Subject: Folding camera quadcopter for next season

Hello,

We sell beginners' drones under our own brand, online only. We want a foldable camera quadcopter that people can carry in a jacket or day bag, and we expect to sell 100,000 a year. Most returns of our present model come from worn motors, broken blades and parcels that were dropped.

Folded, with everything fitted, it should go into 150 x 100 x 100 mm. Ready to fly it may weigh 200 g at most. We promise 12 minutes in the air per charge, and the motors should last 20 hours of flying. It is flown indoors and outdoors in dry, calm weather, and it should hold its place when a beginner lets go of the sticks. It must take a hard landing of three times its own weight on one leg, and a one-metre drop in its carton.

The pilot must be able to tilt the camera in flight from level to straight down. Its face should carry the three-lens look of our range. The drone should also look for obstacles ahead and to at least 130 degrees on each side. Many customers will fly without that feature, so it must come off by hand.

Charging is by USB-C at 5 V, in two hours or less. Customers must be able to change the battery without tools, and a blade with a small screwdriver, because posting a blade is far cheaper than taking back a drone.

The shop price is 79 euros, which leaves about 26 euros for the drone with one battery, ex works.

We assume that you work with the usual firms of the trade: machine shops, sheet metal and wire forming, plastics and rubber moulders, die casters, screw makers, circuit board assembly, printing and packaging, and the catalogue suppliers of motors, cells and camera modules.

Could you send us a proposal?

Regards,
Product manager, consumer drones

# The design

**What has to fit in the bag**

The box and the flight time pull against each other, so I start there. Lift is cheap with large rotors, and large rotors don't fit into 150 mm. I plan for 165 g, or 1.62 N. Each rotor then carries 0.40 N in hover, and 0.49 N at the permitted 200 g. I want 0.8 N from each, which together is twice the planned weight.

I settle on discs of 112 mm. Discs of 90 mm would fold more easily, but the ideal power for a given lift rises as the diameter falls, here by a quarter. With about 20 W going to the rotors and 26 W in all, that makes 31 W, and a 5.55 Wh cell would last under 11 minutes. With 112 mm it lasts 5.55 / 26 = 12.8 minutes.

The motors stand 180 mm apart across the front, 172 mm across the rear and 123 mm fore and aft, so the discs clear each other by 10 mm. Rigid arms are out: even without blades, the front pods span 197 mm. The arms therefore fold sideways about upright pins, the front pair rearward and the rear pair forward.

If all four lay in one plane, each front arm would swing into the rear hinge. The pins are 50 mm apart fore and aft, so an arm that stopped short of that hinge could reach only about 36 mm, and the discs would overlap. I put the rear arms 18 mm lower instead. The rear rotors then end at z = 33.4 mm, screw heads included, and the front beams begin at 34 mm. The blades hinge too, and lie back along the arms.

**Rotors meant for 20 hours**

Small brushed motors with a gear are cheaper, but their brushes commonly wear out within about ten hours. I buy brushless outrunners of 4,800 rpm per volt with two ball bearings, and drive the blades directly. Lifting 0.8 N through this disc takes 4.6 W in ideal air and about 9 W at half that efficiency. At 10,300 rpm that is 8.5 mN·m, against 7 rated and 11.5 peak. Hover needs about 4.3 mN·m. Full throttle is thus for bursts only, which the firmware, still to be written, has to cut short.

To pay for these motors I use one cell of 3.7 V and 1,500 mAh. Two cells in series would halve the current but need a balancing charger. The price is 18 A at full throttle, hence battery contacts for 25 A, short 18 AWG wires and a current limit on the main board.

The blades are glass-filled nylon, eight of them, each on its own shouldered M1.6 screw. A broken blade is one screw's work. The screws are cold-headed, since we need 800,000 a year.

**Hinges that stay open in the air**

Each arm ends in a ring on a hollow post of the lower shell. A screw through the post pulls the upper shell down on the post, not on the ring, so the ring can turn. A silicone washer takes up the play. An acetal leaf drops into one of two notches in the ring and should hold 0.1 to 0.15 N·m. The motor's reaction, which tries to turn the arm, is about 0.009 N·m.

The hard landing is 3 x 1.62 N, say 5 N, on a leg 75.5 mm from the pin, or 378 N·mm. The front post is a tube of 5.6 mm outside and about 3.6 mm inside, because the screw's head lies in it. Its section modulus is 14.3 mm³, so it sees 26 MPa if it takes the whole moment. ABS yields near 40 MPa. Two deep ribs run from the front hub into the beam for the same load.

Only the front arms have legs. The tail stands on two feet moulded into the belly. Folded, the legs lie at the rear, so two skids under the nose keep the cameras off the table.

**Body and battery**

At 100,000 a year, a mould of 20,000 euros costs 20 cents a drone in its first year, so every plastic piece that isn't bought is injection moulded. Shells, arms and covers are ABS with walls of about 1 to 1.3 mm. ABS is cheap, glues well and can be welded by ultrasound. Shells and arms are drafted, and only the two shells, the rear arms and the battery tray need slides. Left and right arms need cavities of their own.

The battery slides in from the tail and stands out 7.5 mm, where fingers can pinch it. Its case is welded shut, with 1.5 mm above the cell for swelling. The latch is a tongue outside the closed floor, so a broken latch doesn't expose the cell. Bevelled lower edges let the pack in only one way up. The USB-C inlet is in the pack's side, so the pack has to come out to be charged. That is an extra step for the customer, but a spare can charge while the drone flies.

**Seeing**

A satellite receiver costs money and doesn't work indoors. A small flow camera looking down through the belly is meant to hold position in both places, as long as the ground has light and texture. Dark floors give it too little light, so a small lamp shines down through a widened belly vent, 10 mm behind the camera. It takes 0.15 A, or 0.6 W, when lit.

The main camera tilts between two cheeks. Its 1.7 g servo sits inside the head, and its output is pressed into the right cheek, so the head turns itself and no linkage is needed. Even 11 g hung 10 mm off the axis needs only 1.1 mN·m, against 8 rated. The leads leave through the hollow left stub. Three working cameras don't fit the price, so one lens is real and two are dummies.

For obstacles, fixed sensors covering 260 degrees would need a ring of emitters, receivers and amplifiers. I use one infrared pair in a turning head. A geared 6 mm stepper drives it through 14 and 42 teeth, 150 degrees to each side, where lugs meet. Friction and inertia need well under 1 mN·m against 4 rated; the rest is for twisting the sensor's lead, which runs through the hollow spindle. Because the sweep is limited, no slip ring is needed. The turret snaps into the roof over an eight-pin plug. Many customers will fly without it, and through an open well a coin or key could drop in and short the cell. The upper shell therefore closes the well's floor, with a cup 9.2 mm wide where the stepper hangs through. A loose blank could be lost or left off.

**Wires and building order**

Three phase wires run in each arm's channel, round the hinge under the ring, and on to the main board above the battery. A loop gives the length that folding takes up.

The lower shell comes first, with flow camera, belly lamp, contacts and rear leaves. The camera head with its cheeks follows, then the deck, the boards and the arms, whose wires are soldered to the main board. The upper shell closes the body with six screws. Turret, blades and battery go on last.

Blades, battery and turret are the customer's to change. A broken arm means opening the body and soldering three wires, so that is a workshop repair.

**Against the brief**

- Folded size: met, about 134 x 84 x 90 mm with the turret on, against 150 x 100 x 100.
- Mass: 165 g by estimate against 200 g, before the larger cell; to be weighed with it.
- Flight time: missed as the cell ages. A new one gives 12.8 minutes by calculation against 12, or 12.5 with the belly lamp lit, but only if drained fully, with no reserve for landing; to be tested. At four fifths of its capacity, 5.55 x 0.8 / 26 leaves 10.2 minutes. The pack needs a larger cell, sized by what ageing leaves of it, with that reserve, the lamp and the cell's own weight counted; that has to be worked out, and costs weight, room and charging time.
- Motor life of 20 hours: to be tested.
- Holding position: to be tested, and it will be weak over plain or dark floors. Over dark ones the belly lamp is there to help; how high above the floor it still does is to be tested. For plain floors I know no cheap cure, so can you accept some drift there?
- Landing on one leg: the post has a factor of 1.5, not counting the sharp corner at its foot. That corner, the arm's root, an open channel, and the 1.2 mm ledge under the post have to be worked out and loaded as well; to be tested.
- Carton drop: open. The carton and its padding have yet to be designed; then to be tested.
- Camera tilt: met, from 4 degrees above level to straight down.
- Three-lens look: met, but the listing must say that one lens works, or it will bring returns.
- Obstacle view: the sweep is met with 150 degrees each way against 130. One pair sees only where it points at that moment, and a sweep takes 300 / 180 = 1.7 s. Its range is to be tested, and a safe flying speed worked out from both.
- Turret off by hand: met by layout; the pull is to be tested. Without the turret, the closed well keeps coins and door keys out. Two catch windows of 9 x 1.9 mm stay open in its sides, where a pin or staple could still slip through to the boards. Each needs a closed pocket behind it, which isn't in the model yet.
- USB-C charging: not shown. The present cell's 1.5 Ah take 90 minutes at 1 A against two hours, and the slower end of the charge comes on top. The larger one takes longer, and at a third more capacity the two hours are used up even without that. The charger's current has to be set anew with the cell; to be tested.
- Battery without tools, blade with one screw: met, but the blade screws are set in thread-locking compound, so each spare blade is packed with a fresh screw, which must carry the compound dried on.
- Dry, calm weather: the shell is vented and not sealed, which dry air allows; flight outdoors is to be tested.
- Cost: not costed; to be worked out against 26 euros before release. Moulds alone, if each of the 35 moulded pieces has its own, would take 7 in the first year. The single cell, the one working camera, the flow camera and the moulded ABS serve it.

A card in the box teaches two habits. Blades are tucked back before an arm folds, and the rear arms fold first. The centre of mass also lies about 6 mm ahead of the rotors' centre, so the front motors work harder, at about 4.7 mN·m in hover against 7 rated. And there is no main switch: pulling the pack is the only way to isolate the drone.

**What the model still lacks**

The model below still lacks the larger cell and the closed pockets behind the catch windows, and both hold up its release.

design.py (build123d, millimetres) builds the pieces and their assembly, and ends with product, the parts list, where each made piece names the folder of its shop programs. Its other words: bodies: what moves as one, the first standing still; joins: how the copies of a body hold; joints: a tree, each at 0 in the pose drawn; after: joints that move first; holds_by: the pair that keeps a setting, or hand, or load; stops: copies that meet at the end of a range; couples: gears, screws, belts and cables; cables: drawn only; order: each copy with the way it comes from, and how far; show: about six seconds of the product at work; comes_out: pulls right out; limbs: a latch, tab or flap that bends as part of its piece; yearly: how many are made in a year; spec: the ratings, loads, sizes and flows of such a product; drives: what moves each axis; balances: it walks, flies, swims or balances. Part 1 of 3:

FILE: design.py
"""Folding camera quadcopter. The nose points to -y, and the aircraft's left is +x."""

import math
from functools import cache

from build123d import *


# ---- Mouldings and their screws
HULL, WALL, SKIN, THIN, DRAFT, PLAY = 1.3, 1.2, 1.1, 1.0, 1.5, 0.1
SMALL_PILOT, SMALL_CLEAR, SMALL_HEAD, SMALL_BOSS = 1.1, 1.6, 3.0, 3.0  # for 1.4 tapping screws
BIG_PILOT, BIG_CLEAR, BIG_HEAD, BIG_BOSS = 1.35, 1.9, 3.5, 3.8  # for 1.7 tapping screws

# ---- Body: heights, and half outlines as (x, y, corner radius)
BELLY, SEAM, SKIRT, CHIN, CHIN_TIP, CHIN_Y, WAIST_Y, TAIL_Y, TAIL_X = 14.5, 29.5, 35.0, 41.5, -71.5, -51.5, -9.5, 44.5, 19.6
GROUND = -4.0  # where legs and feet end
FLOOR, LEDGE = BELLY + WALL, SKIRT + WALL
FORE_PLAN = [(0, -77.2, 45), (16, -71.8, 6), (27.8, -60.2, 6), (29.5, -38, 30), (29.5, -20.5, 1.5), (19.8, -7.6, 4), (14, -1.2, 4), (0, -0.4, 40)]
NOSE_LEAN = [6.0, 4.6, 0.8]  # how far the first three corners lie further back at the roof
TAIL_PLAN = [(TAIL_X, WAIST_Y), (TAIL_X, 33, 20), (17.6, TAIL_Y, 2.5)]
TUB_PLAN = [(17.9, CHIN_Y, 1.5), (17.9, -17), *TAIL_PLAN]
RIDGE = [(31, -60), (22.6, -40, 60), (19, -27, 60), (12.4, -5, 5), (0, -4.4, 40)]
HUMP_PLAN = [(14.6, -3), (15.4, -2.4), (18.7, 3, 0.5), (17.9, 23, 2), (13.5, 26, 3), (8.6, 33, 2), (8.2, 42.2, 1.5), (0, 43.6, 20)]
# Roof lines: the heights at these distances from the middle, one row at each y
FORE_X, TAIL_STATIONS = (0, 12, 21, 27, 31), (0, 8, 14, 18, 21)
HOOD = [(-79, 44.6, 43.9, 42.4, 40.2, 37), (-66, 53, 52.1, 50, 47, 42.5), (-53, 57.8, 56.6, 53.4, 48.8, 43.3), (-40, 59.8, 58.4, 54.4, 48.9, 43),
        (-27, 59.8, 58.3, 54, 48.2, 42.4), (-14, 58.8, 57.3, 52.6, 46.8, 41.4), (1, 57, 55.6, 50.8, 45, 40)]
COWL = [(-59, 56.4, 55.3, 52.5, 48.5, 43.4), (-44, 61.3, 60, 55.8, 50.2, 44), (-29, 63.2, 61.8, 57, 51, 44.6), (-14, 62.8, 61.3, 56.2, 50, 43.6), (1, 60.6, 59.2, 53.8, 47.6, 41.2)]
TAIL = [(-20, 61, 60.4, 57.7, 53.2, 45.8), (-10, 60.8, 60.2, 57.5, 53, 45.5), (0, 59.2, 58.6, 55.9, 51.4, 43.6), (12, 56.4, 55.8, 53.1, 48.4, 40.6), (24, 52.6, 51.9, 49.1, 44.1, 36.1), (36, 47.9, 47.1, 43.8, 38.8, 31), (48, 42, 41.2, 37.6, 32, 24)]
HUMP = [(-6, 60.6, 60, 57.6, 53.5, 46.4), (7, 58.3, 57.7, 55.2, 50.9, 43.6), (20, 54.6, 54, 51.5, 47, 39.6), (33, 50, 49.4, 46.6, 42, 34.5), (46, 47.8, 47, 44, 39, 32)]
SPOILER = [(35, 48.4, 47.7, 44.8, 40, 33), (46, 48.8, 48, 45, 40, 33)]  # kicks up behind the vents
SADDLE_PLAN, FLANK_STEP = [(17, 20), (16.5, 27, 10), (11.8, 46)], 0.7  # the tail's flanks lie a step lower outside this line
VENT_COUNT, VENT_PITCH, VENT_Y, VENT_LENGTH = 6, 2.0, 35.2, 5.0
POD_AT, POD_TURN, LENS_D, LENS_DEPTH = (22.1, -66.3, 48.5), 45, 10.0, 2.2
# The swelling behind a lamp: depth, half width, crown, and the heights at POD_FLARE toward the nose
POD_FLARE = (3.9, 6.6, 9, 12.5)
POD_ROWS = [(2.4, 6.9, 6.7, 5.5, 2.7, 1, -1.1), (6.4, 8, 7.6, 6.7, 4.9, 3.2, 1), (10.4, 8.2, 7.7, 7, 5.8, 4.6, 2.8), (14.4, 7.2, 7.1, 6.5, 5.6, 4.7, 3.4), (18.4, 5.4, 6.2, 5.8, 5.1, 4.5, 3.5)]
GRILLE, GRILLE_SLOTS, GRILLE_PITCH = [(0, 43.1, 50), (13.6, 44, 0.3), (13.4, 47.4, 0.3), (0, 47.8, 60)], 15, 1.5
GRILLE_WINDOW = [(-26, -5.6), (-19, -5.6, 40), (-7.5, -4.5, 0.3), (-7.7, -0.9, 0.3), (-19, -0.6, 60), (-26, -0.6)]  # its left half, seen along the left lamp
SHOULDER = [(14, 9), (30.4, 14.4, 3), (31.6, 29.5, 4), (27.7, 33.4, 3), (14, 36.6)]
SHOULDER_TOP, INSERT_SEAT = 33.2, 31.6
INSERT = [(20.2, 15.4, 0.5), (27.2, 17.8, 1.5), (26.8, 28, 2.5), (20.2, 31.2, 0.5)]
BUTTON_Y, BUTTON_D, BUTTON_TOP, BUTTON_SEAT = -8.0, 5.6, 61.4, 56.9  # the cap stands level with the cowl's ridge, where a fingertip reaches it
STEM_D, STEM_BARB, GUIDE_LOW = 3.1, 0.4, 47.0  # the button's stem, and the end of the tube that it runs in
SWITCH_HEIGHT, BUTTON_STROKE, BUTTON_SLACK = 2.5, 0.15, 0.4  # a PTS810 switch; the slack keeps the roof from holding it down
NOSE_SCREW = (22.8, -46.5)
FOOT_AT = (10.5, 27)
SKID_AT, SKID_LOW = (9.5, -45), 8.0  # folded, the nose comes down on two skids, which keep both cameras off the ground

# ---- Arms. Heights are those of the front arms; the rear ones lie REAR_DROP lower.
ARM_LOW, ARM_TOP, ROOT_LOW, RING_LOW, ROOT_TOP, REAR_DROP = 34.0, 44.0, 36.4, 39.0, 42.1, 18.0
POD_D, POD_LOW, POD_TOP, MOTOR_SEAT = 17.2, 32.4, 40.5, 38.0
POST_D, RING_BORE, HUB_D, SLOT_TOP = 5.6, 5.76, 7.8, 42.35
WASHER, WASHER_SQUEEZE = 1.2, 0.15  # a silicone washer presses each ring up against the upper shell with 7 N
HUB_LOW = ROOT_LOW - PLAY + WASHER - WASHER_SQUEEZE
ARMS = {  # hinge, angle when open, fold, reach to the motor, the beam's sides, ring radius, where the beam rises on each side, drop
    "front": dict(at=(23, -25.5), open=-26.2, fold=116.2, reach=75.5, sides=(-6.7, 2.3), ring=6.7, rise=(12, 17.8), drop=0),
    "rear": dict(at=(25.5, 24.3), open=29.6, fold=-119.6, reach=71, sides=(-1, 7), ring=5.2, rise=(12.4, 10.6), drop=REAR_DROP)}
COVER_SCREWS = (25, 56)
LEG_OFFSET, LEG_TOP, LEG_END, TIP_HEIGHT = 3.5, 7.0, 5.4, 1.6
DIMPLE_AT, DIMPLE_D = (7.5, 39.3), 2.6  # in the forward face of a rear arm's root
# Detent: the leaf presses with 4 N in a notch and 12 N at its edge, which pulls the arm home against the washer's friction and holds 0.1 to 0.15 N m
LEAF_SPAN, LEAF_END, LEAF_THICK, LEAF_HEIGHT, LEAF_OFF = 15.6, 1.1, 1.0, 5.4, 1.8
NOSE_R, DETENT_LIFT, DETENT_PRELOAD = 0.6, 0.5, 0.25

# ---- Motors and blades
BELL_D, BELL_TOP, MOTOR_PCD, MOTOR_SHAFT = 16.0, 8.3, 9.0, 1.5
PIVOT_R, ROOT_HEIGHT, BLADE_LIFT, BLADE_PLAY, SCREW_SHOULDER, SCREW_GRIP = 4.2, 4.8, 0.05, 0.15, 2.4, 4.0
RUN_OUT = 0.45  # the bell's tapped holes are bored out so deep, to clear the blade screw's unthreaded neck
BLADE = [(1.6, -1.8, 1.8, 3, 0, 1.5), (6, -4.1, 3.8, 2.6, 17, 1.3), (12, -6.1, 5.7, 2.45, 19, 1.2), (19, -6.9, 7.2, 2.25, 17, 1.15), (27, -6.6, 7.6, 2.15, 15.5, 1.1),
         (36, -5.3, 6.8, 2.1, 14, 1), (44.5, -3.8, 4.9, 2.15, 13, 0.9), (52, -2.4, 2.4, 2.2, 12, 0.8)]  # span, leading and trailing edge, height, pitch, thickness
AEROFOIL = [(0.03, 0.48), (0.12, 0.85), (0.33, 1), (0.62, 0.92)]  # share of the chord, and of the thickness there
CAMBER = 0.045  # as a share of the chord
BLADE_HEEL, BLADE_BEVEL, BLADE_EDGE = 0.75, 0.5, 0.25  # the section thins to the least that fills, and a short bevel on its back makes the trailing edge
BLADE_SWING = (-130.6, 125.9)

# ---- Camera, in its own frame about the tilt axis
TILT_AT, TILT_POSE, TILT_RANGE = (0, -64.3, 24.9), 4, 90
CAMERA_W, CAMERA_H, CAMERA_FRONT, CAMERA_BACK, STUB_D = 29.4, 20.2, 10.8, 11.7, 6.0
MAIN_LENS, DUMMY_LENSES = (7.3, 0), [(-7.8, 5), (-7.8, -5)]
CAMERA_SCREWS = [(11.6, 7), (-11.6, -7)]
CHEEK_IN, CHEEK_OUT, CHEEK_R, CHEEK_BACK = 15.0, 20.6, 7.8, -52.2
PAD_X, STRAP_OUT, STRAP_END, STRAP_Z, CHEEK_SCREWS = 15.8, 19.5, -42.5, (18.0, 32.8), [(-47, 20.2), (-47, 30.6)]  # a cheek's strap
LEAD_WINDOW, LEAD_WINDOW_X = (-53, -49.2, 22.7, 27.1), 3.4  # 9 x 4.4 clear in the front wall: the camera's and the servo's plugs pass
SPLINE_D, SPLINE_TEETH, SPLINE_DEPTH, SPLINE_PRESS = 3.0, 15, 0.22, 0.06  # the servo's output

# ---- Turret
TURRET_Y, TURRET_SEAT, TURRET_KNEE, TURRET_DECK, TURRET_COLLAR, TURRET_SWEEP = -35.5, 52.5, 62.5, 68.0, 70.0, 150
TURRET_PLAN = [(13, -50.4, 12.9), (13, -19, 3), (7.5, -13.4, 2)]
TAB_Y, TAB_W = -34.6, 9.0
PLUG_Y, PLUG_PITCH, PLUG_BAR, PLUG_TAIL, SOCKET_HEIGHT, SOCKET_TOP = -44.0, 2.0, 2.0, 2.8, 4.3, TURRET_SEAT - 0.2  # 2 x 4 pin header and socket
TAB_STEP, TAB_STEP_Z = 0.4, 59.0
HEAD_LOW, HEAD_SPLIT, HEAD_TOP, HEAD_W, HEAD_FRONT, HEAD_BACK, EYE_Z = 71.6, 74.8, 86.0, 21.0, -40.4, -19.6, 78.8
EAR, EAR_TOP, EAR_SCREW = [(9.6, -35.2), (14.2, -35, 1.5), (14.2, -26.2, 0.6), (9.6, -26)], 83.0, (11.6, -32.4)
MODULE, WHEEL_TEETH, PINION_TEETH, GEAR_LOW, GEAR_TOP = 0.4, 42, 14, 59.6, 62.0
STEPPER_Y, STEPPER_FACE, STEPPER_LENGTH = TURRET_Y + MODULE * (WHEEL_TEETH + PINION_TEETH) / 2, 58.2, 12.0
CUP_D, CUP_LOW = 9.2, STEPPER_FACE - STEPPER_LENGTH - 0.2  # the well's floor is closed, and the stepper hangs into a cup in it
SPINDLE_D, SPINDLE_END, SPINDLE_FLAT = 6.6, 6.0, 2.6
# The floor's outline, and its screws with the height at which floor and base meet: one pair by the stepper, and one beside the plug, which takes the push and pull of plugging in
TURRET_FLOOR_PLAN = [(11.7, -49.1, 11.5), (11.7, -19.5, 2), (7, -14.7, 1.5)]
TURRET_SCREWS = [((6.2, -19.2), TURRET_SEAT + 2.3), ((6.6, PLUG_Y), TURRET_SEAT + PLUG_BAR + THIN)]

# ---- Battery, deck and boards
# The pack stands out 7.5 mm at the tail, where it is pinched between finger and latch. Its lower edges are bevelled, and so is the bay, so it goes in one way up only.
PACK_W, PACK_FRONT, PACK_END, PACK_LOW, PACK_SPLIT, PACK_TOP, PACK_WALL, PACK_BEVEL = 30.6, -21.5, 52.0, FLOOR + PLAY, 22.7, 29.25, 0.95, 1.4
PACK_FLOOR, BAY_X = PACK_LOW + PACK_WALL, PACK_W / 2 + 0.2
CELL_SIZE, CELL_Y = (28, 50, 10), 24.8  # 1.5 is left above it for swelling
CELL_FRONT, CELL_END = CELL_Y - CELL_SIZE[1] / 2, CELL_Y + CELL_SIZE[1] / 2
# The latch is a tongue outside the pack's closed floor: its root, catch and tip, and its gaps to the floor at root and tip
LATCH_ROOT, LATCH_Y, LATCH_TIP, LATCH_GAPS = 25.0, 41.4, 51.0, (1.2, 2.7)
LATCH_W, LATCH_THICK, LATCH_BARB, LATCH_LIFT, KEEPER_END = 10.0, 1.7, 0.8, 5.4, TAIL_Y - 0.3
PACK_BOARD, PACK_BOARD_Y, PACK_BOARD_Z, USB_Y = (27.6, 18.4, 0.8), PACK_FRONT + 10.5, 18.1, -11.0
CONTACT_Z = PACK_BOARD_Z + PACK_BOARD[2] + 1.8
DECK_Z, DECK_TOP, DECK_END, DECK_SCREWS, DECK_PIN = SEAM, SEAM + SKIN, 42.6, [(13, -37.8), (17.2, 12.6)], (9.6, -37.8)
WIRE_NOTCH_Y = 29.2  # where the rear motors' wires pass the deck
BOARD, BOARD_Y, BOARD_Z, BOARD_SCREWS = (33, 54, 1.0), 12.0, 33.0, [(13, -11.5), (-13, -11.5), (13, 35.5), (-13, 35.5)]
AERIAL_Y, FLOW_Y, VIDEO_Y, SENSOR_BOARD, SENSOR_Y, LAMP_BOARD_D = -60.0, -42.0, -40.5, (17, 10.6, 0.8), -32.4, 9.0
BELLY_LAMP, BELLY_LAMP_Y = (5.4, 7.8, 0.8), -32.0  # lies over the middle vent of the first row, which is widened for its diode

# Where wires meet the main board, as (x, y) on the aircraft; a left pad has its twin on the right
PHASE_PADS = {"front": [(11.6, -6.6), (11.6, -3.6), (11.6, -0.6)], "rear": [(11.6, 20.4), (11.6, 23.4), (11.6, 26.4)]}
SUPPLY_PAD, AERIAL_PAD, BAROMETER_AT = (5, -12.4), (2.5, 37.4), (3.6, 24)
SOCKETS = {"left lamp": (3.2, -3.2), "right lamp": (-3.2, -3.2), "video": (-3.5, 2.4), "servo": (4, 2.4), "turret": (0, 8)}
# And on the small boards
CELL_HOLE, LAMP_HOLES, SENSOR_HOLES, EYE_LEGS = (5.5, PACK_BOARD_Y + 6.8), [(1, -2.2), (-1, -2.2)], [(x, -3.6) for x in (-2.1, -0.7, 0.7, 2.1)], 2.54

SIDE, FRONT = Plane.YZ, Plane.XZ  # outlines in (y, z) that run along x, and in (x, z) that run along -y


# ---------------------------------------------------------------- Sketches and drafted bodies

def both(half):
    """A whole outline from its half on the +x side."""
    return [*half, *((-p[0], *p[1:]) for p in reversed(half) if p[0])]


def oblong(x0, x1, y0, y1, r=0):
    return [(x0, y0, r), (x1, y0, r), (x1, y1, r), (x0, y1, r)]


def outline(points, inset=0.0, z=0.0, plane=Plane.XY):
    """The sketch through corners (x, y, radius), moved inward by inset, at height z over the plane."""
    if sum(a[0] * b[1] - a[1] * b[0] for a, b in zip(points, points[1:] + points[:1])) < 0:
        points = points[::-1]
    corners, runs = [Vector(p[0], p[1], z) for p in points], []
    for k, corner in enumerate(corners):
        come, go = (corner - corners[k - 1]).normalized(), (corners[(k + 1) % len(corners)] - corner).normalized()
        turn = math.atan2(come.cross(go).Z, come.dot(go))
        inward = Vector(0, 0, 1).cross(come + go).normalized()
        corner = corner + inward * (inset / math.cos(turn / 2))
        if len(points[k]) > 2 and points[k][2]:
            radius = max(points[k][2] - inset * math.copysign(1, turn), 0.2)
            reach, rise = radius * math.tan(abs(turn) / 2), math.copysign(radius / math.cos(turn / 2) - radius, turn)
            runs.append([corner - come * reach, corner + inward * rise, corner + go * reach])
        else:
            runs.append([corner])
    edges = []
    for run, following in zip(runs, runs[1:] + runs[:1]):
        edges += [Edge.make_three_point_arc(*run)] if len(run) > 1 else []
        edges.append(Edge.make_line(run[-1], following[0]))
    return plane * Face(Wire(edges))


def stack(points, levels, plane=Plane.XY):
    """A body of one outline through levels (height, inset)."""
    return Solid.make_loft([outline(points, inset, z, plane).outer_wire() for z, inset in levels], ruled=True)


def slope(height, draft=DRAFT):
    return abs(height) * math.tan(math.radians(draft))


def drafted(points, z0, z1, draft=1.0, inset=0.0, plane=Plane.XY):
    """The outline at z0, narrowing toward z1 by the draft."""
    if not draft:
        return Solid.extrude(outline(points, inset, z0, plane), plane.z_dir * (z1 - z0))
    return stack(points, [(z0, inset), (z1, inset + slope(z1 - z0, draft))], plane)


def prism(points, z0, z1, inset=0.0, plane=Plane.XY):
    return drafted(points, z0, z1, 0, inset, plane)


def block(x0, x1, y0, y1, z0, z1, draft=0.0, r=0.0):
    return drafted(oblong(x0, x1, y0, y1, r), z0, z1, draft)


def turned(profile, at=(0, 0), plane=Plane.XY):
    """A profile of corners (radius, height, corner radius) turned about the plane's normal through at."""
    return plane * (Pos(*at) * Solid.revolve(outline(profile, plane=Plane.XZ), 360, Axis.Z))


def pin(d, at, z0, z1, draft=0.0, plane=Plane.XY):
    """A round boss or core, d across at z0, narrowing toward z1 by the draft."""
    return turned([(0, z0), (d / 2, z0), (d / 2 - slope(z1 - z0, draft), z1), (0, z1)], at, plane)


def peg(d, at, z0, z1, draft=0.0, lead=0.3):
    """A pin with a lead-in at its end z1."""
    end, knee = d / 2 - slope(z1 - z0, draft), z1 - math.copysign(lead, z1 - z0)
    return turned([(0, z0), (d / 2, z0), (end, knee), (end - lead, z1), (0, z1)], at)


def rib(a, b, z0, z1, thick=SKIN):
    """A rib from a to b, thick across at its edge z1 and drafted toward its root z0."""
    across = Vector(a[1] - b[1], b[0] - a[0]).normalized() * (thick / 2)
    return drafted([(p[0] + across.X * way, p[1] + across.Y * way) for p, way in ((a, 1), (b, 1), (b, -1), (a, -1))], z1, z0, -0.6)


def pair(*shapes):
    """The shapes, and their mirror images on the aircraft's right."""
    return [*shapes, *(shape.mirror(Plane.YZ) for shape in shapes)]


def roof(stations, rows, wall=0.0):
    """All that lies under a roof lofted through the rows; with wall, under its inner face."""
    sections = []
    for k, (y, *heights) in enumerate(rows):
        before, after, points = rows[max(k - 1, 0)], rows[min(k + 1, len(rows) - 1)], []
        for i, (x, z) in enumerate(zip(stations, heights)):
            a, b = max(i - 1, 0), min(i + 1, len(stations) - 1)
            across = (heights[b] - heights[a]) / (stations[b] - stations[a]) if i else 0
            along = (after[i + 1] - before[i + 1]) / (after[0] - before[0])
            points.append((x, z - wall * math.hypot(1, across, along)))
        line = [Vector(x, y, z) for x, z in both(points[::-1])]
        feet = [Vector(p.X, y, 5) for p in (line[-1], line[0])]
        corners = [line[-1], *feet, line[0]]
        sections.append(Wire([Edge.make_spline(line, parameters=list(range(len(line)))), *(Edge.make_line(p, q) for p, q in zip(corners, corners[1:]))]))
    return Solid.make_loft(sections)


def gear_outline(teeth, turn, shift, backlash):
    """Involute teeth of 20 degrees, thinned by the backlash; the first tooth points at the angle turn."""
    pressure, pitch_r = math.radians(20), MODULE * teeth / 2
    base_r, root_r, tip_r = pitch_r * math.cos(pressure), pitch_r - MODULE * (1.25 - shift), pitch_r + MODULE * (1 + shift)
    involute = lambda r: math.tan(a := math.acos(min(base_r / r, 1))) - a
    half = lambda r: (MODULE * (math.pi / 2 + 2 * shift * math.tan(pressure)) - backlash) / (2 * pitch_r) + involute(pitch_r) - involute(r)
    spot = lambda k, r, way: Vector(r * math.cos(a := math.radians(turn) + 2 * math.pi * k / teeth + way * half(r)), r * math.sin(a))
    flank, edges = (root_r, (root_r + tip_r) / 2, tip_r), []
    for k in range(teeth):
        edges += [Edge.make_three_point_arc(*(spot(k, r, -1) for r in flank)), Edge.make_line(spot(k, tip_r, -1), spot(k, tip_r, 1)),
                  Edge.make_three_point_arc(*(spot(k, r, 1) for r in flank[::-1])), Edge.make_line(spot(k, root_r, 1), spot(k + 1, root_r, -1))]
    return Face(Wire(edges))


def arm_point(kind, x, y, folded=False):
    """Where a point of a left arm lies on the body."""
    arm = ARMS[kind]
    turn = math.radians(arm["open"] + arm["fold"] * folded)
    return (arm["at"][0] + x * math.cos(turn) - y * math.sin(turn), arm["at"][1] + x * math.sin(turn) + y * math.cos(turn))


def leaf_centre(kind):
    arm = ARMS[kind]
    return (arm["at"][0] - arm["ring"] - LEAF_OFF, arm["at"][1], RING_LOW - arm["drop"])


def leaf_posts(kind, foot):
    """Two slotted posts that take the ends of a left detent leaf."""
    x, y, low = leaf_centre(kind)
    back, lip, near, far = x - LEAF_THICK / 2, x + LEAF_THICK / 2 + 0.25, LEAF_SPAN / 2, LEAF_SPAN / 2 + LEAF_END + PLAY
    slot = block(back, lip, y - far, y + far, low, low + LEAF_HEIGHT + 1, -0.6)
    return [block(back - HULL, lip + WALL, y + way * near, y + way * (far + WALL), low + LEAF_HEIGHT, foot, -0.6) - slot for way in (-1, 1)]


def leaf_room(kind):
    """The step in the rib that keeps a left leaf in its slots."""
    x, y, low = leaf_centre(kind)
    return block(x - 3, x + 3.1, y - 2, y + 2, low, low + LEAF_HEIGHT + 2 * PLAY)


def plug_plan(grow=0.0):
    return oblong(-2 * PLUG_PITCH - grow, 2 * PLUG_PITCH + grow, PLUG_Y - PLUG_PITCH - grow, PLUG_Y + PLUG_PITCH + grow)


# ---------------------------------------------------------------- Body

POD_PLANE = Plane(POD_AT, x_dir=(math.cos(math.radians(POD_TURN)), math.sin(math.radians(POD_TURN)), 0),
                  z_dir=(math.sin(math.radians(POD_TURN)), -math.cos(math.radians(POD_TURN)), 0))  # z along the left lamp's beam, y up
RIM = [(-90, CHIN), (-65.5, CHIN), (-57, SKIRT), (-20, SKIRT), (-20, LEDGE + PLAY), (WAIST_Y - 0.05, LEDGE + PLAY), (WAIST_Y + PLAY, SEAM), (60, SEAM)]  # the upper shell's lower edge, from the side


def fore_walls(inset=0.0, low=25.0):
    """The upright sides of nose and cowl; the nose leans back."""
    high, sections = 66.0, []
    for z in (low, high):
        share = (z - SKIRT) / (high - SKIRT)
        plan = [(x, y + lean * share, r) for (x, y, r), lean in zip(FORE_PLAN, NOSE_LEAN + [0] * len(FORE_PLAN))]
        sections.append(outline(both(plan), inset + slope(high - SKIRT) * share, z).outer_wire())
    return Solid.make_loft(sections, ruled=True)


def tail_walls(inset=0.0):
    plan = both([(13 - 0.9 * inset, -3.4 - 1.4 * inset), (TAIL_X, WAIST_Y - 2 - 4 * inset), *TAIL_PLAN[1:]])
    return stack(plan, [(25, inset - slope(SEAM - 25)), (66, inset + slope(66 - SEAM))])


def pod_bulge(wall=0.0):
    """The swelling behind the left lamp."""
    sections = []
    for depth, half, crown, *flare in POD_ROWS:
        half, crown, low = half - wall, crown - wall, -20
        arch = [Vector(half * math.cos(a := math.radians(turn)), crown * math.sin(a), -depth) for turn in (0, 30, 60, 90)]
        arch += [Vector(-across, height - 1.4 * wall, -depth) for across, height in zip(POD_FLARE, flare)]
        corners = [arch[-1], Vector(-POD_FLARE[-1], low, -depth), Vector(half + 1.2, low, -depth), arch[0]]
        sections.append(POD_PLANE * Wire([Edge.make_spline(arch, parameters=list(range(len(arch)))), *(Edge.make_line(p, q) for p, q in zip(corners, corners[1:]))]))
    return Solid.make_loft(sections)


def shoulder_cap(wall=0.0):
    if wall:
        return drafted(SHOULDER, 25, INSERT_SEAT - wall, 1, wall - 0.08)
    return stack(SHOULDER, [(25, -slope(SEAM - 25)), (SHOULDER_TOP - 1.2, slope(SHOULDER_TOP - 1.2 - SEAM)), (SHOULDER_TOP, 1.4)])


def turret_well(inset, z0, z1):
    return drafted(both(TURRET_PLAN), z0, z1, -1, inset)


@cache
def canopy(wall=0.0):
    """The upper shell as a full body; with wall, the room inside it."""
    with BuildPart() as rails:
        add(roof(FORE_X, COWL, wall))
        add(drafted(both([(45, -61), *RIDGE]), 40, 70, -1, -wall + 0.35), mode=Mode.SUBTRACT)
    with BuildPart() as fore:
        add([roof(FORE_X, HOOD, wall), rails.part, *pair(pod_bulge(wall))])
        add(fore_walls(wall, 25 - wall), mode=Mode.INTERSECT)
    with BuildPart() as hump:
        add([roof(TAIL_STATIONS, HUMP, wall), roof(TAIL_STATIONS, SPOILER, wall)])
        add(drafted(both(HUMP_PLAN), 40, 66, 1, wall - 0.15), mode=Mode.INTERSECT)
    with BuildPart() as tail:
        back = roof(TAIL_STATIONS, TAIL, wall)
        add([Pos(0, 0, -FLANK_STEP) * back, back & drafted(both(SADDLE_PLAN), 30, 60, 1, wall - 0.2), hump.part])
        add(tail_walls(wall), mode=Mode.INTERSECT)
    with BuildPart() as whole:
        add([fore.part, tail.part, *pair(shoulder_cap(wall))])
    return whole.part


def arm_sweep(kind):
    """The opening that a left arm's root swings in; its two ends are the stops."""
    arm = ARMS[kind]
    low, high = arm["sides"]
    when_open, when_folded = (low, high) if kind == "front" else (arm["ring"], low)
    return [arm_point(kind, 0, when_open), arm_point(kind, 20, when_open), arm_point(kind, 30, 0), arm_point(kind, 30, 0, True), arm_point(kind, 20, when_folded, True), arm_point(kind, 0, when_folded, True)]


def front_opening():
    return drafted(arm_sweep("front"), SLOT_TOP, SEAM - 0.5, -0.6)


def grille_window():
    """The left half of the opening; its end flares toward the lamp."""
    return drafted(GRILLE_WINDOW, -16, 20, -0.5, 0, POD_PLANE) & block(0, 60, -110, -67.5, 30, 60)


def lens_seat():
    """The lens stops on a shoulder, and the bore behind it centres the lamp board."""
    lens, board = LENS_D / 2 + 0.05, LAMP_BOARD_D / 2 + PLAY
    return turned([(0, -4.2), (board, -4.2), (board, -LENS_DEPTH), (lens, -LENS_DEPTH), (lens, 40), (0, 40)], plane=POD_PLANE)


def button_bore(grow=0.0):
    """The well of the button's cap, and the bore that guides its stem."""
    well, bore = BUTTON_D / 2 + 0.15 + grow, STEM_D / 2 + 0.08 + grow
    return turned([(0, GUIDE_LOW), (bore, GUIDE_LOW), (bore + 0.09, BUTTON_SEAT - 0.5), (bore + 0.5, BUTTON_SEAT - grow), (well, BUTTON_SEAT - grow), (well + 0.1, 66), (0, 66)], (0, BUTTON_Y))


def catch_window(inner=12.9):
    return block(inner, 14.6, TAB_Y - TAB_W / 2, TAB_Y + TAB_W / 2, TURRET_SEAT + 1.85, 50, -0.6)


SHELL_SCREWS = [(ARMS["front"]["at"], SKIRT, SLOT_TOP), (ARMS["rear"]["at"], BELLY, SLOT_TOP - REAR_DROP), (NOSE_SCREW, SKIRT, LEDGE + 1.3)]  # place, the lower shell's outside, where the shells meet


@cache
def upper_shell():
    (fx, fy), (rx, ry), rear_top, socket_low = ARMS["front"]["at"], ARMS["rear"]["at"], SLOT_TOP - REAR_DROP, SOCKET_TOP - SOCKET_HEIGHT
    with BuildPart() as room:
        add(canopy(HULL))
        # What stands in the room: the turret's well with its socket sleeve and the stepper's cup, the button's well and tube, screw bosses with the ribs that keep the front rings and detents down, ribs on the deck's tail
        add([turret_well(-0.15 - HULL, TURRET_SEAT - HULL, 64), drafted(plug_plan(HULL + 0.15), socket_low - HULL, TURRET_SEAT, -1), pin(CUP_D + 2 * THIN, (0, STEPPER_Y), CUP_LOW - THIN, TURRET_SEAT, -0.6),
             pin(BUTTON_D + 2.4, (0, BUTTON_Y), BUTTON_SEAT - HULL, 62, -1), pin(STEM_D + 2.2, (0, BUTTON_Y), GUIDE_LOW, BUTTON_SEAT, -0.6),
             *pair(pin(BIG_BOSS, (fx, fy), SLOT_TOP, 60, -0.6), rib((fx - 8.9, fy), (30, fy), 60, SLOT_TOP) - leaf_room("front"), rib((fx, fy - 5.5), (fx, fy + 5.5), 60, SLOT_TOP),
                   pin(BIG_BOSS, NOSE_SCREW, LEDGE + 1.3, 60, -0.6), rib(NOSE_SCREW, (30, NOSE_SCREW[1]), 60, LEDGE + 3), rib((6, DECK_END - 2.4), (6, TAIL_Y), 58, DECK_TOP))], mode=Mode.SUBTRACT)
    with BuildPart() as lip:  # closes a shoulder above its arm's root
        add(drafted(SHOULDER, INSERT_SEAT - 1, rear_top, DRAFT, 0.06))
        add(drafted(SHOULDER, 23, INSERT_SEAT, 0.6, HULL + 0.2), mode=Mode.SUBTRACT)
        add(drafted(arm_sweep("rear"), INSERT_SEAT, 23, 0.6, 0.1), mode=Mode.INTERSECT)
    with BuildPart() as shell:
        add(canopy())
        # The lower edge, the openings for the front arms, and room for the lower shell's ledge
        add([prism([*RIM, (60, 0), (-90, 0)], -40, 40, plane=SIDE), *pair(front_opening())], mode=Mode.SUBTRACT)
        # Each lamp's stepped ring, and the tab on its flank
        add(pair(turned([(0, 0), (5.95, 0, 0.3), (6, -0.6), (6.5, -0.7, 0.5), (6.95, -2, 3), (7.1, -3.4), (0, -3.4)], plane=POD_PLANE), drafted(oblong(6, 7.35, -1.3, 1.3, 0.3), -3.3, -1.3, 2, 0, POD_PLANE)))
        add(room.part, mode=Mode.SUBTRACT)
        add(pair(lip.part, pin(BIG_BOSS, (rx, ry), rear_top, INSERT_SEAT - 0.5, -0.6), rib((rx - 6.6, ry), (rx + 3, ry), INSERT_SEAT - 0.5, rear_top) - leaf_room("rear")))
        # Turret well with the stepper's cup, socket pocket and catch windows, button bore, lead-in of the bay, tail vents, room for the rear deck screws, recesses of the inserts, grille window, lens seats, screw pilots
        vents = [block(x - 0.5, x + 0.5, VENT_Y - VENT_LENGTH / 2, VENT_Y + VENT_LENGTH / 2, 45, 53, r=0.45) for x in (VENT_PITCH * (k - (VENT_COUNT - 1) / 2) for k in range(VENT_COUNT))]
        add([turret_well(-0.15, TURRET_SEAT, 70), pin(CUP_D, (0, STEPPER_Y), CUP_LOW, TURRET_SEAT + 1, -0.6), drafted(plug_plan(0.05), socket_low, TURRET_SEAT + 1, -0.6), prism(plug_plan(-0.5), 45, 50),
             button_bore(), prism([(TAIL_Y - 0.7, SEAM - 0.1), (TAIL_Y + 0.1, SEAM - 0.1), (TAIL_Y + 0.1, SEAM + 0.7)], -BAY_X, BAY_X, plane=SIDE), *vents,
             *pair(pin(SMALL_HEAD + 0.7, DECK_SCREWS[1], SEAM, DECK_TOP + 1.35, 1), catch_window(), grille_window(), drafted(INSERT, INSERT_SEAT, SHOULDER_TOP + 0.5, -3), lens_seat(), *(pin(BIG_PILOT, at, low - 1, low + 5.9) for at, _, low in SHELL_SCREWS))], mode=Mode.SUBTRACT)
    return shell.part


def make_upper_shell():
    """Lies square to its two lamps, along which the slides of its mould draw out."""
    with BuildPart() as shell:
        add(upper_shell(), rotation=(0, 0, POD_TURN))
    return shell.part


def tub(wall=0.0):
    """The lower shell's trough, shoulders and feet as a full body."""
    top, (x, y) = CHIN + 5 if wall else LEDGE, FOOT_AT
    with BuildPart() as whole:
        add(stack(both(TUB_PLAN), [(BELLY + wall, wall + slope(SEAM - BELLY)), (top, wall - slope(top - SEAM))]))
        if not wall:
            fillet(whole.edges().group_by(Axis.Z)[0], 1.2)
        add(pair(stack(SHOULDER, [(BELLY + wall, WALL + wall / 2), (BELLY + 1 + wall / 2, wall + slope(SEAM - BELLY - 1)), (top, wall - slope(top - SEAM))]),
                 drafted(oblong(x - 3.6, x + 3.6, y - 5, y + 5, 2.8), FLOOR + (0.2 if wall else -0.2), GROUND + wall, 3.2, wall)))
    return whole.part


def rear_opening():
    return drafted(arm_sweep("rear"), ROOT_LOW - REAR_DROP - 0.3, SEAM + 1, -0.6, 0.03)


def bay_mouth():
    """Flared, to lead the pack in."""
    return drafted(both([(BAY_X, 40), (BAY_X, TAIL_Y - 1), (BAY_X + 0.7, TAIL_Y + 0.2), (BAY_X + 0.7, 50)]), FLOOR, 35, -0.6)


def latch_top(y):
    """The height of the tongue's upper face."""
    return PACK_LOW - LATCH_GAPS[0] - (LATCH_GAPS[1] - LATCH_GAPS[0]) * (y - LATCH_ROOT) / (LATCH_TIP - LATCH_ROOT)


KEEPER_TOP = round(latch_top(KEEPER_END) - LATCH_THICK - 0.15, 2)  # the bar under the belly that the latch catches on


def cheek_pad():
    """The flat for a cheek's strap, and two screw pilots."""
    return [drafted(oblong(-54, STRAP_END + 0.2, STRAP_Z[0] - 0.15, STRAP_Z[1] + 0.15, 1), PAD_X, 50, -1, 0, SIDE), *(pin(SMALL_PILOT, at, 12.2, 19, plane=SIDE) for at in CHEEK_SCREWS)]


def lead_window():
    return drafted(oblong(*LEAD_WINDOW), LEAD_WINDOW_X, 19, -0.6, 0, SIDE)


@cache
def make_lower_shell():
    front, rear, seat, foot = ARMS["front"]["at"], ARMS["rear"]["at"], ROOT_LOW - PLAY, FLOOR - 0.2
    (post_x, post_y), (ear_x, ear_y), (skid_x, skid_y), slot, top_x = *DECK_SCREWS, SKID_AT, LATCH_W / 2 + 0.4, BAY_X + 0.15
    with BuildPart() as chin:  # lies inside the upper shell's nose
        add(prism([(CHIN_TIP, CHIN), (CHIN_Y - 0.3, CHIN), (CHIN_Y - 0.1, SKIRT), (CHIN_Y + 1.15, SKIRT), (CHIN_Y + 1, CHIN + HULL), (CHIN_TIP, CHIN + HULL)], -30, 30, plane=SIDE))
        add(fore_walls(HULL + 0.2), mode=Mode.INTERSECT)
    with BuildPart() as shell:
        add(tub())
        add(prism([(WAIST_Y, SEAM), (60, SEAM), (60, 50), (WAIST_Y - 0.4, 50)], -40, 40, plane=SIDE), mode=Mode.SUBTRACT)
        # The ledge lies inside the upper shell's skirt, and comes out flush under the front arms
        add([chin.part, prism(both([(26.95, CHIN_Y), (28, -38), (28, -35.1), (29.4, -35.8), (29.4, -21), (21.2, -9.9), (19, -9.9)]), SKIRT, LEDGE)])
        add([tub(WALL), *pair(rear_opening()), bay_mouth()], mode=Mode.SUBTRACT)
        # Hinge posts, bosses of the nose screws, posts of the rear detents with their ribs, deck posts with their locating pins, pads of the cheeks
        add(pair(peg(POST_D, front, seat, SLOT_TOP, 0.6), pin(HUB_D + 1, front, SKIRT + 0.5, seat), peg(POST_D, rear, seat - REAR_DROP, SLOT_TOP - REAR_DROP, 0.6), pin(HUB_D, rear, FLOOR - 0.2, seat - REAR_DROP, 1),
                 pin(POST_D + 0.2, NOSE_SCREW, SKIRT + 0.5, LEDGE + 1.3, 1),
                 *leaf_posts("rear", FLOOR - 0.2), *(rib((rear[0] - 6.2, rear[1] + way * 8.6), (rear[0] - 1.9, rear[1] + way * 2.5), FLOOR - 0.2, seat - REAR_DROP - 0.3, HULL) for way in (-1, 1)),
                 pin(SMALL_BOSS, (post_x, post_y), DECK_Z, foot, -0.6), rib((DECK_PIN[0] - 0.8, post_y), (17, post_y), foot, DECK_Z, 1.4), peg(1.3, DECK_PIN, DECK_Z, DECK_TOP - PLAY, lead=0.2),
                 block(12.6, 16.9, CHEEK_SCREWS[0][0] - 1.5, CHEEK_SCREWS[0][0] + 1.5, STRAP_Z[1], foot, -0.6), block(PAD_X - WALL, 17, CHIN_Y + 0.8, STRAP_END + 1.4, STRAP_Z[1] + 1.5, foot, -0.6)))
        # Battery bay: a bevelled rail along each side, a wall that shuts the rear motor's wires out and takes a deck screw, and ribs that carry the deck, set back behind the rail
        rail = [(BAY_X - PACK_BEVEL - 0.3, foot), (BAY_X + 0.02, FLOOR + PACK_BEVEL + 0.1), (BAY_X + 0.04, FLOOR + 3.8), (16.6, FLOOR + 3.8), (16.65, foot)]
        wall = [(top_x, ear_y - 2), (18.7, ear_y - 2), (18.7, ear_y + 2), (16.8, ear_y + 2), (16.8, 33.6), (18.4, 33.6), (18.4, 34.9), (top_x, 34.9)]
        add(pair(prism(rail, 1 - TAIL_Y, -PACK_FRONT + 1, plane=FRONT), drafted(wall, DECK_Z, foot, -0.6), *(rib((top_x + 0.2, y), (x, y), foot, DECK_Z, HULL) for x, y in ((17, -19.5), (18.6, -5), (17.4, 39.6)))))
        # The latch's keeper and the skids under the nose
        add([drafted(both([(slot + HULL, LATCH_Y - 1.6), (slot + HULL, KEEPER_END)]), FLOOR, KEEPER_TOP - HULL), *pair(drafted(oblong(skid_x - 0.9, skid_x + 0.9, skid_y - 4, skid_y + 4, 0.8), BELLY + 0.2, SKID_LOW, 2))])
        add([block(-slot, slot, LATCH_ROOT - 7.5, LATCH_Y + 0.3, 8, FLOOR + 1, -0.6), prism([(LATCH_Y, KEEPER_TOP), (KEEPER_END - 0.6, KEEPER_TOP), (KEEPER_END + 0.4, KEEPER_TOP - 0.7), (KEEPER_END + 0.4, 17), (LATCH_Y, 17)], -slot - 0.1, slot + 0.1, plane=SIDE)], mode=Mode.SUBTRACT)
        # Frames of the contact block and the flow camera
        add([block(-7.4, 7.4, PACK_FRONT - 6.1, PACK_FRONT - 0.04, CONTACT_Z + 3, FLOOR - 0.2, -0.6), block(-5.6, 5.6, FLOW_Y - 5.6, FLOW_Y + 5.6, FLOOR + 2.8, FLOOR - 0.2, -1)])
        add([block(-6.05, 6.05, PACK_FRONT - 4.8, PACK_FRONT - 1.3, FLOOR, 30, -0.6), block(-4, 4, PACK_FRONT - 2, PACK_FRONT + 1, CONTACT_Z - 1.6, 30, -0.6),
             block(-4.35, 4.35, FLOW_Y - 4.35, FLOW_Y + 4.35, FLOOR, FLOOR + 4), pin(5.4, (0, FLOW_Y), 10, 20), lead_window(),
             *pair(*(pin(SMALL_PILOT, at, DECK_Z + 1, DECK_Z - 5) for at in DECK_SCREWS), *cheek_pad(),
                   *(hole for at, low, top in SHELL_SCREWS for hole in (pin(BIG_HEAD, at, top - WALL, low - 0.1, -0.6), pin(BIG_CLEAR, at, low, top + 1))))], mode=Mode.SUBTRACT)
        with BuildSketch(Plane.XY.offset(BELLY)):  # belly vents
            with Locations((0, -13)), GridLocations(3.6, 19, 7, 3):
                Rectangle(1.4, 7)
            with Locations((0, BELLY_LAMP_Y)):  # the belly lamp's window
                Rectangle(3.2, 7)
        extrude(amount=WALL, mode=Mode.SUBTRACT)
    return shell.part


def make_deck():
    """Roofs the battery bay, and carries the boards and the front detents."""
    with BuildPart() as deck:
        notch = [(x, WIRE_NOTCH_Y + y) for x, y in ((18, -1.7), (16.9, -1.7), (16.9, 1.7), (18, 1.7))]
        extrude(outline(both([(10.8, -49.8, 1), (10.8, -40.8, 1), (16.5, -40.5, 2), (16.5, -12), (18, -8), *notch, (17.9, 33), (16, DECK_END, 1.5)]), z=DECK_Z), SKIN)
        add([*pair(pin(SMALL_BOSS + 0.4, DECK_SCREWS[1], DECK_Z, DECK_TOP)), *(pin(SMALL_BOSS + 0.4, at, BOARD_Z, DECK_Z, -1) for at in BOARD_SCREWS)])
        # A frame of ribs carries the push of one detent across to the other
        x, y, _ = leaf_centre("front")
        add([*pair(*leaf_posts("front", DECK_Z), rib((x, y - 8.5), (x, y + 8.5), DECK_Z, SKIRT + 1, HULL)), *(rib((-x, y + off), (x, y + off), DECK_Z, SKIRT + 1) for off in (-5, 8.7))])
        add(pin(2.6, (0, BUTTON_Y), BOARD_Z, DECK_Z, -1))  # bears the button's push
        with Locations((0, 13, DECK_TOP)), GridLocations(12, 11.5, 2, 4):
            Hole(4.2)
        add([*(pin(SMALL_PILOT, at, DECK_Z, BOARD_Z) for at in BOARD_SCREWS), *pair(pin(1.36, DECK_PIN, DECK_Z, DECK_TOP), *(pin(SMALL_CLEAR, at, DECK_Z, DECK_TOP) for at in DECK_SCREWS)),
             block(-9, 9, -28.5, -18.8, DECK_Z, DECK_TOP, r=1.5)], mode=Mode.SUBTRACT)
    return deck.part


def make_grille():
    with BuildPart() as grille:
        add(prism(both(GRILLE), 66, 80, plane=FRONT))
        add(fore_walls(0.35), mode=Mode.INTERSECT)
        add(fore_walls(0.35 + 1.3), mode=Mode.SUBTRACT)
        for x in (GRILLE_PITCH * (k - (GRILLE_SLOTS - 1) / 2) for k in range(GRILLE_SLOTS)):  # the slots shorten toward the ends
            add(prism(oblong(x - 0.35, x + 0.35, 44.1 + abs(x) / 16, 47.1 - abs(x) / 40), 66, 80, plane=FRONT) - fore_walls(0.85), mode=Mode.SUBTRACT)
    return grille.part


def make_pod_lens():
    """A smoked cap with a rounded bezel; the lamp board closes its back."""
    with BuildPart() as lens:
        revolve(outline([(0, 1.7), (3.7, 1.4), (3.8, 1.2), (LENS_D / 2, 1.4, 0.7), (LENS_D / 2, -LENS_DEPTH), (3.9, -LENS_DEPTH), (3.8, 0.2), (0, 0.5)], plane=Plane.XZ), Axis.Z)
    return lens.part


def make_shoulder_insert_left():
    with BuildPart() as insert:
        extrude(outline(INSERT, PLAY), 0.9)
        with Locations((23.6, 23, 0.9)), GridLocations(0, 1.7, 1, 8):
            add(prism([(-0.5, 0), (0.5, 0), (0.3, 0.6), (-0.3, 0.6)], -5, 5, plane=SIDE))
        extrude(outline(INSERT, PLAY), 2, mode=Mode.INTERSECT)
    return insert.part


def make_shoulder_insert_right():
    return mirror(make_shoulder_insert_left(), Plane.YZ)


def make_power_button():
    """Stands on the board's switch. It is pushed in from above: a slot lets its stem give, and two barbs snap out under the roof's tube."""
    low, cap, stem, catch, under = BOARD_Z + BOARD[2] + SWITCH_HEIGHT, BUTTON_D / 2, STEM_D / 2, GUIDE_LOW - BUTTON_SLACK, BUTTON_SEAT + 0.6
    with BuildPart() as button:
        revolve(outline([(0, BUTTON_TOP), (cap, BUTTON_TOP, 0.6), (cap, under), (stem, under), (stem, low + 0.4), (stem - 0.4, low), (0, low)], plane=Plane.XZ), Axis.Z)
        add(prism(both([(stem - 0.3, catch - 2.6), (stem + STEM_BARB, catch - 0.4), (stem + STEM_BARB, catch)]), -0.55, 0.55, plane=FRONT))
        add(prism(oblong(-0.55, 0.55, low + 2.5, BUTTON_SEAT - 3, 0.5), -2, 2, plane=FRONT), mode=Mode.SUBTRACT)
    return button.part


# ---------------------------------------------------------------- Arms, in their own frame: hinge at the origin, beam along +x

def motor_centre(kind):
    return (ARMS[kind]["reach"], sum(ARMS[kind]["sides"]) / 2)


def motor_screws(at=(0, 0)):
    return [(at[0] + MOTOR_PCD / 2 * math.cos(math.radians(a)), at[1] + MOTOR_PCD / 2 * math.sin(math.radians(a))) for a in (0, 120, 240)]


def beam_plan(kind, start=0.0, end=0.0):
    """The full-height part of the beam, which begins on a slant."""
    arm = ARMS[kind]
    (low, high), (a, b) = arm["sides"], arm["rise"]
    return [(a + start, low), (arm["reach"] - 5 + end, low), (arm["reach"] - 5 + end, high), (b + start, high)]

def before_beam(kind, top):
    """All that lies between the hinge and the beam's slanted end, which overhangs a little."""
    (low, high), (a, b) = ARMS[kind]["sides"], ARMS[kind]["rise"]
    lean = 3 * (b - a) / (high - low)
    return drafted([(-40, low - 3), (a - lean, low - 3), (b + lean, high + 3), (-40, high + 3)], 30, top, 1, -slope(ARM_LOW - 30, 1))


def root_plan(kind):
    arm = ARMS[kind]
    low, high = arm["sides"]
    if kind == "front":
        return [(0, low), (22, low), (22, high), (0, high)]
    return [(0, low), (16, low), (16, high), (11.5, high), (9, arm["ring"]), (0, arm["ring"])]


def arm_room(kind, wall):
    """The channel for the wires, open below and toward the hinge."""
    centre = motor_centre(kind)
    with BuildPart() as room:
        add(drafted(beam_plan(kind, 1.2, -5.5), 30, ARM_TOP - wall, 1, wall - 0.1))
        add(drafted(root_plan(kind), 30, ROOT_TOP - 0.7 - wall, 1, wall - 0.05) - pin(2 * ARMS[kind]["ring"] + 0.6 * wall, (0, 0), RING_LOW + WALL - wall, 50))
        add([drafted(beam_plan(kind, 30, -2.4), 30, POD_TOP - wall, 1, wall - 0.1), drafted(beam_plan(kind, 30, 0), 30, MOTOR_SEAT - THIN, 1, wall - 0.1)])
        add(pin(POD_D - 2 * wall, centre, POD_LOW - 3, MOTOR_SEAT - THIN, 0.6))
    return room.part


def dimple():
    face = -ARMS["rear"]["sides"][0]
    return turned([(0, face - 0.75), (DIMPLE_D / 2 - 0.4, face - 0.75), (DIMPLE_D / 2, face - 0.1), (DIMPLE_D / 2, face + 1), (0, face + 1)], DIMPLE_AT, FRONT)


@cache
def left_arm(kind):
    arm, centre = ARMS[kind], motor_centre(kind)
    ring, end = arm["ring"], arm["reach"] - POD_D / 2
    with BuildPart() as beam:
        add(drafted(beam_plan(kind, -1), ARM_LOW, ARM_TOP))
        fillet(beam.edges().group_by(Axis.Z)[-1].filter_by(Axis.X), 0.6)
        add(before_beam(kind, ARM_TOP + 1), mode=Mode.SUBTRACT)
        # Ramps down to the root and to the pod
        add(Solid.make_loft([outline([(x - 1, ROOT_TOP - 0.85), (x + 3, ARM_TOP + 0.85), (x - 1, ARM_TOP + 0.85)], z=-y, plane=FRONT).outer_wire()
                             for x, y in (((arm["rise"][0] * (1 + k) - arm["rise"][1] * k), arm["sides"][0] * (1 + k) - arm["sides"][1] * k) for k in (0.1, -1.1))], ruled=True), mode=Mode.SUBTRACT)
        add(turned([(0, POD_TOP), (POD_D / 2, POD_TOP), (POD_D / 2 + 3, ARM_TOP + 0.5), (0, ARM_TOP + 0.5)], centre), mode=Mode.SUBTRACT)
    with BuildPart() as part:
        add([beam.part, drafted(root_plan(kind), ROOT_LOW, ROOT_TOP, DRAFT, slope(ROOT_LOW - ARM_LOW)) - pin(2 * ring + 0.6, (0, 0), 30, RING_LOW), pin(2 * ring, (0, 0), RING_LOW, SLOT_TOP - 0.02, 1)])
        add(turned([(0, POD_LOW), (POD_D / 2 - 0.2, POD_LOW), (POD_D / 2 - 0.03, POD_LOW + 0.2), (POD_D / 2, ARM_LOW + 0.2), (POD_D / 2 - 0.12, POD_TOP - 0.3), (POD_D / 2 - 0.4, POD_TOP), (0, POD_TOP)], centre))
        add(arm_room(kind, SKIN), mode=Mode.SUBTRACT)
        # Hub with its bore, gussets on the side away from the wires, and two detent notches
        add(pin(HUB_D, (0, 0), RING_LOW + 0.5, HUB_LOW, 1))
        if kind == "front":  # the leg's load: two ribs of the root's full depth run from the hub out to the beam, and leave a way for the wires
            ribs = [drafted([(1, -3.5), (12, -3.5), (20, -2.8), (COVER_SCREWS[0], -2.8), (COVER_SCREWS[0], -1.6), (1, -1.6)], ROOT_LOW, ARM_TOP, -0.6), drafted([(2, 0.1), (10, 0.1), (19, 1.4), (19, 2), (2, 2)], ROOT_LOW, ARM_TOP, -0.6)]
            add([(piece & (arm_room(kind, 0.7) + pin(2 * ring + 1, (0, 0), 30, ROOT_TOP - 0.8))) - pin(HUB_D + 1.2, (0, 0), 30, HUB_LOW) for piece in ribs])
        else:
            add(drafted([(x, arm["sides"][0] + y) for x, y in ((2, 0.3), (ring + 7, 0.3), (ring + 7, 0.9), (ring + 3.5, 2.3), (2, 2.3))], ROOT_TOP - 0.5, HUB_LOW))
            add(dimple(), mode=Mode.SUBTRACT)
        add(turned([(0, 30), (RING_BORE / 2 + 0.3, 30), (RING_BORE / 2 + 0.3, HUB_LOW), (RING_BORE / 2, HUB_LOW + 0.3), (RING_BORE / 2 - slope(50 - HUB_LOW, 0.6), 50), (0, 50)]), mode=Mode.SUBTRACT)
        for turn in (180 - arm["open"], 180 - arm["open"] - arm["fold"]):
            apex = ring - DETENT_LIFT - NOSE_R * (math.sqrt(2) - 1)
            add(drafted([(apex, 0), (apex + 1, -1), (apex + 1, 1)], RING_LOW - 0.1, SLOT_TOP, -0.6), rotation=(0, 0, turn), mode=Mode.SUBTRACT)
        # Motor seat with its screw holes and wire slot, and the cover's bosses
        add([pin(14.4, centre, MOTOR_SEAT, POD_TOP + 0.1, -1), pin(4.4, centre, 35, 40), *(pin(1.8, at, 35, 40) for at in motor_screws(centre)),
             block(centre[0] - 7, centre[0] - 4.4, centre[1] - 1.9, centre[1] + 1.9, 35, 40, r=0.8)], mode=Mode.SUBTRACT)
        for x in COVER_SCREWS:
            add(pin(SMALL_BOSS, (x, centre[1]), ARM_LOW + 2.3, ARM_TOP - 0.5, -0.6))
            add(pin(SMALL_PILOT, (x, centre[1]), ARM_LOW + 2.3, ARM_LOW + 7.8), mode=Mode.SUBTRACT)
    return part.part


def make_front_arm_left():
    return left_arm("front")


def make_front_arm_right():
    return mirror(left_arm("front"), Plane.XZ)


def make_rear_arm_left():
    return left_arm("rear")


def make_rear_arm_right():
    return mirror(left_arm("rear"), Plane.XZ)


LEG_SCREWS = motor_screws(motor_centre("front"))[:2]  # the third lies over the leg


def leg_plan():
    x, y = motor_centre("front")
    return [(x + u * LEG_TOP / 2, y - LEG_OFFSET + v * LEG_TOP / 2, r) for u, v, r in ((-1, -1, 1.6), (1, -1, 1.6), (1, 1, 2.4), (-1, 1, 2.4))]  # rounder where the screws lie


def leg(wall=0.0):
    taper = (LEG_TOP - LEG_END) / 2
    return stack(leg_plan(), [(GROUND + TIP_HEIGHT - 0.1 * bool(wall), taper + wall), (ARM_LOW + (1.2 if wall else 0.2), wall)])


def left_cover(kind):
    """Closes the channel and the pod from below."""
    centre = motor_centre(kind)
    with BuildPart() as cover:
        extrude(outline(beam_plan(kind, 1.3, 0), 1.2, ARM_LOW), SKIN)
        add(pin(POD_D - 2.5, centre, ARM_LOW, ARM_LOW + SKIN))
        for x in COVER_SCREWS:
            add(pin(SMALL_HEAD + 2.1, (x, centre[1]), ARM_LOW + 0.5, ARM_LOW + 2.3, 1))
            add([pin(SMALL_HEAD, (x, centre[1]), ARM_LOW, ARM_LOW + 1.3), pin(SMALL_CLEAR, (x, centre[1]), ARM_LOW, ARM_TOP)], mode=Mode.SUBTRACT)
        if kind == "front":
            # A rim, a rib and two bosses bear on the motor's seat, and two of the motor's screws clamp them there
            (x, y), low, seat = centre, ARM_LOW + SKIN, MOTOR_SEAT - THIN
            rim = pin(POD_D - 2.5, centre, low, seat, 1) - pin(POD_D - 2.5 - 2 * SKIN, centre, low, MOTOR_SEAT, -1) - block(x - 9, x, y - 2.2, y + 2.2, low, MOTOR_SEAT)
            add([leg(), rim, rib((x - 3.4, y - 0.3), (x + 3.4, y - 0.3), low - 0.5, seat), *(pin(4.2, at, low, seat, 1) for at in LEG_SCREWS)])
            add([leg(SKIN), *(pin(1.8, at, ARM_LOW, seat) for at in LEG_SCREWS)], mode=Mode.SUBTRACT)
    return cover.part


def make_leg_cover_left():
    return left_cover("front")


def make_leg_cover_right():
    return mirror(left_cover("front"), Plane.XZ)


def make_rear_cover_left():
    return left_cover("rear")


def make_rear_cover_right():
    return mirror(left_cover("rear"), Plane.XZ)


def make_leg_tip():
    """Its barbed stem is pushed into the leg."""
    half, stem = LEG_END / 2 - 0.2, LEG_END / 2 - SKIN
    with BuildPart() as tip:
        add(drafted(oblong(-half, half, -half, half, 1.2), TIP_HEIGHT, 0, 5))
        chamfer(tip.edges().group_by(Axis.Z)[0], 0.3)
        add(stack(oblong(-stem, stem, -stem, stem, 1), [(TIP_HEIGHT + z, inset) for z, inset in ((0, -0.05), (1.6, -0.05), (1.8, -0.27), (3.2, 0.2))]))
    return tip.part


def make_hinge_washer():
    with BuildPart() as washer:
        with BuildSketch():
            Circle(HUB_D / 2)
            Circle(POST_D / 2, mode=Mode.SUBTRACT)
        extrude(amount=WASHER)
    return washer.part


def make_detent_leaf():
    """A bar that lies between two posts, drawn free; its nose presses into the arm's ring."""
    tip = LEAF_OFF + DETENT_LIFT + DETENT_PRELOAD
    with BuildPart() as leaf:
        with BuildSketch():
            Rectangle(LEAF_THICK, LEAF_SPAN + 2 * LEAF_END)
            Polygon((0, -1.2), (tip - 0.44, -0.57), (tip - 0.44, 0.57), (0, 1.2), align=None)
            with Locations((tip - NOSE_R, 0)):
                Circle(NOSE_R)
        extrude(amount=LEAF_HEIGHT)
        add(prism([(tip - 0.7, LEAF_HEIGHT), (tip + 0.1, LEAF_HEIGHT - 0.9), (tip + 0.1, LEAF_HEIGHT)], -2, 2, plane=FRONT), mode=Mode.SUBTRACT)  # leads the ring in
    return leaf.part


# ---------------------------------------------------------------- Rotors

def blade_point(row, share, above=0.0):
    """A point over a section's arched middle line, at this share of the chord from the leading edge."""
    span, lead, trail, height, pitch, _ = row
    chord = trail - lead
    return Vector(span, lead + share * chord, height + chord * ((0.5 - share) * math.tan(math.radians(pitch)) + 4 * CAMBER * share * (1 - share)) + above)


@cache
def make_blade_a():
    """Turns clockwise seen from above: an arched aerofoil with a round nose and a bevelled trailing edge, which twists toward its tip."""
    sections = []
    for row in BLADE:
        heel = 1 - BLADE_BEVEL / (row[2] - row[1])
        back, face = ([*(blade_point(row, share, way * part * row[5] / 2) for share, part in AEROFOIL), blade_point(row, heel, way * BLADE_HEEL / 2)] for way in (1, -1))
        shares, tail = [0, *(math.sqrt(share) for share, _ in AEROFOIL), math.sqrt(heel)], [back[-1], *(blade_point(row, 1, edge - BLADE_HEEL / 2) for edge in (BLADE_EDGE, 0)), face[-1]]
        sides = [Edge.make_spline([blade_point(row, 0), *side], parameters=shares) for side in (back, face)]
        sections.append(Face(Wire([*sides, *(Edge.make_line(a, b) for a, b in zip(tail, tail[1:]))])))
    with BuildPart() as blade:
        loft(sections)
        revolve(outline([(0, 0), (2.6, 0), (2.65, 2.5), (2.95, 2.7), (2.92, ROOT_HEIGHT - 0.25), (2.7, ROOT_HEIGHT), (0, ROOT_HEIGHT)], plane=Plane.XZ), Axis.Z)
        with Locations((0, 0, ROOT_HEIGHT)):
            CounterBoreHole(SCREW_SHOULDER / 2 + PLAY, 2.1, ROOT_HEIGHT - SCREW_GRIP + BLADE_PLAY)
    return blade.part


def make_blade_b():
    return mirror(make_blade_a(), Plane.XZ)


def cross(width=0.55, span=2.2):
    w, s = width / 2, span / 2
    return [p for x, y in ((1, 0), (0, 1), (-1, 0), (0, -1)) for p in ((x * s + y * w, y * s - x * w), (x * s - y * w, y * s + x * w), (x * w - y * w, y * w + x * w))]
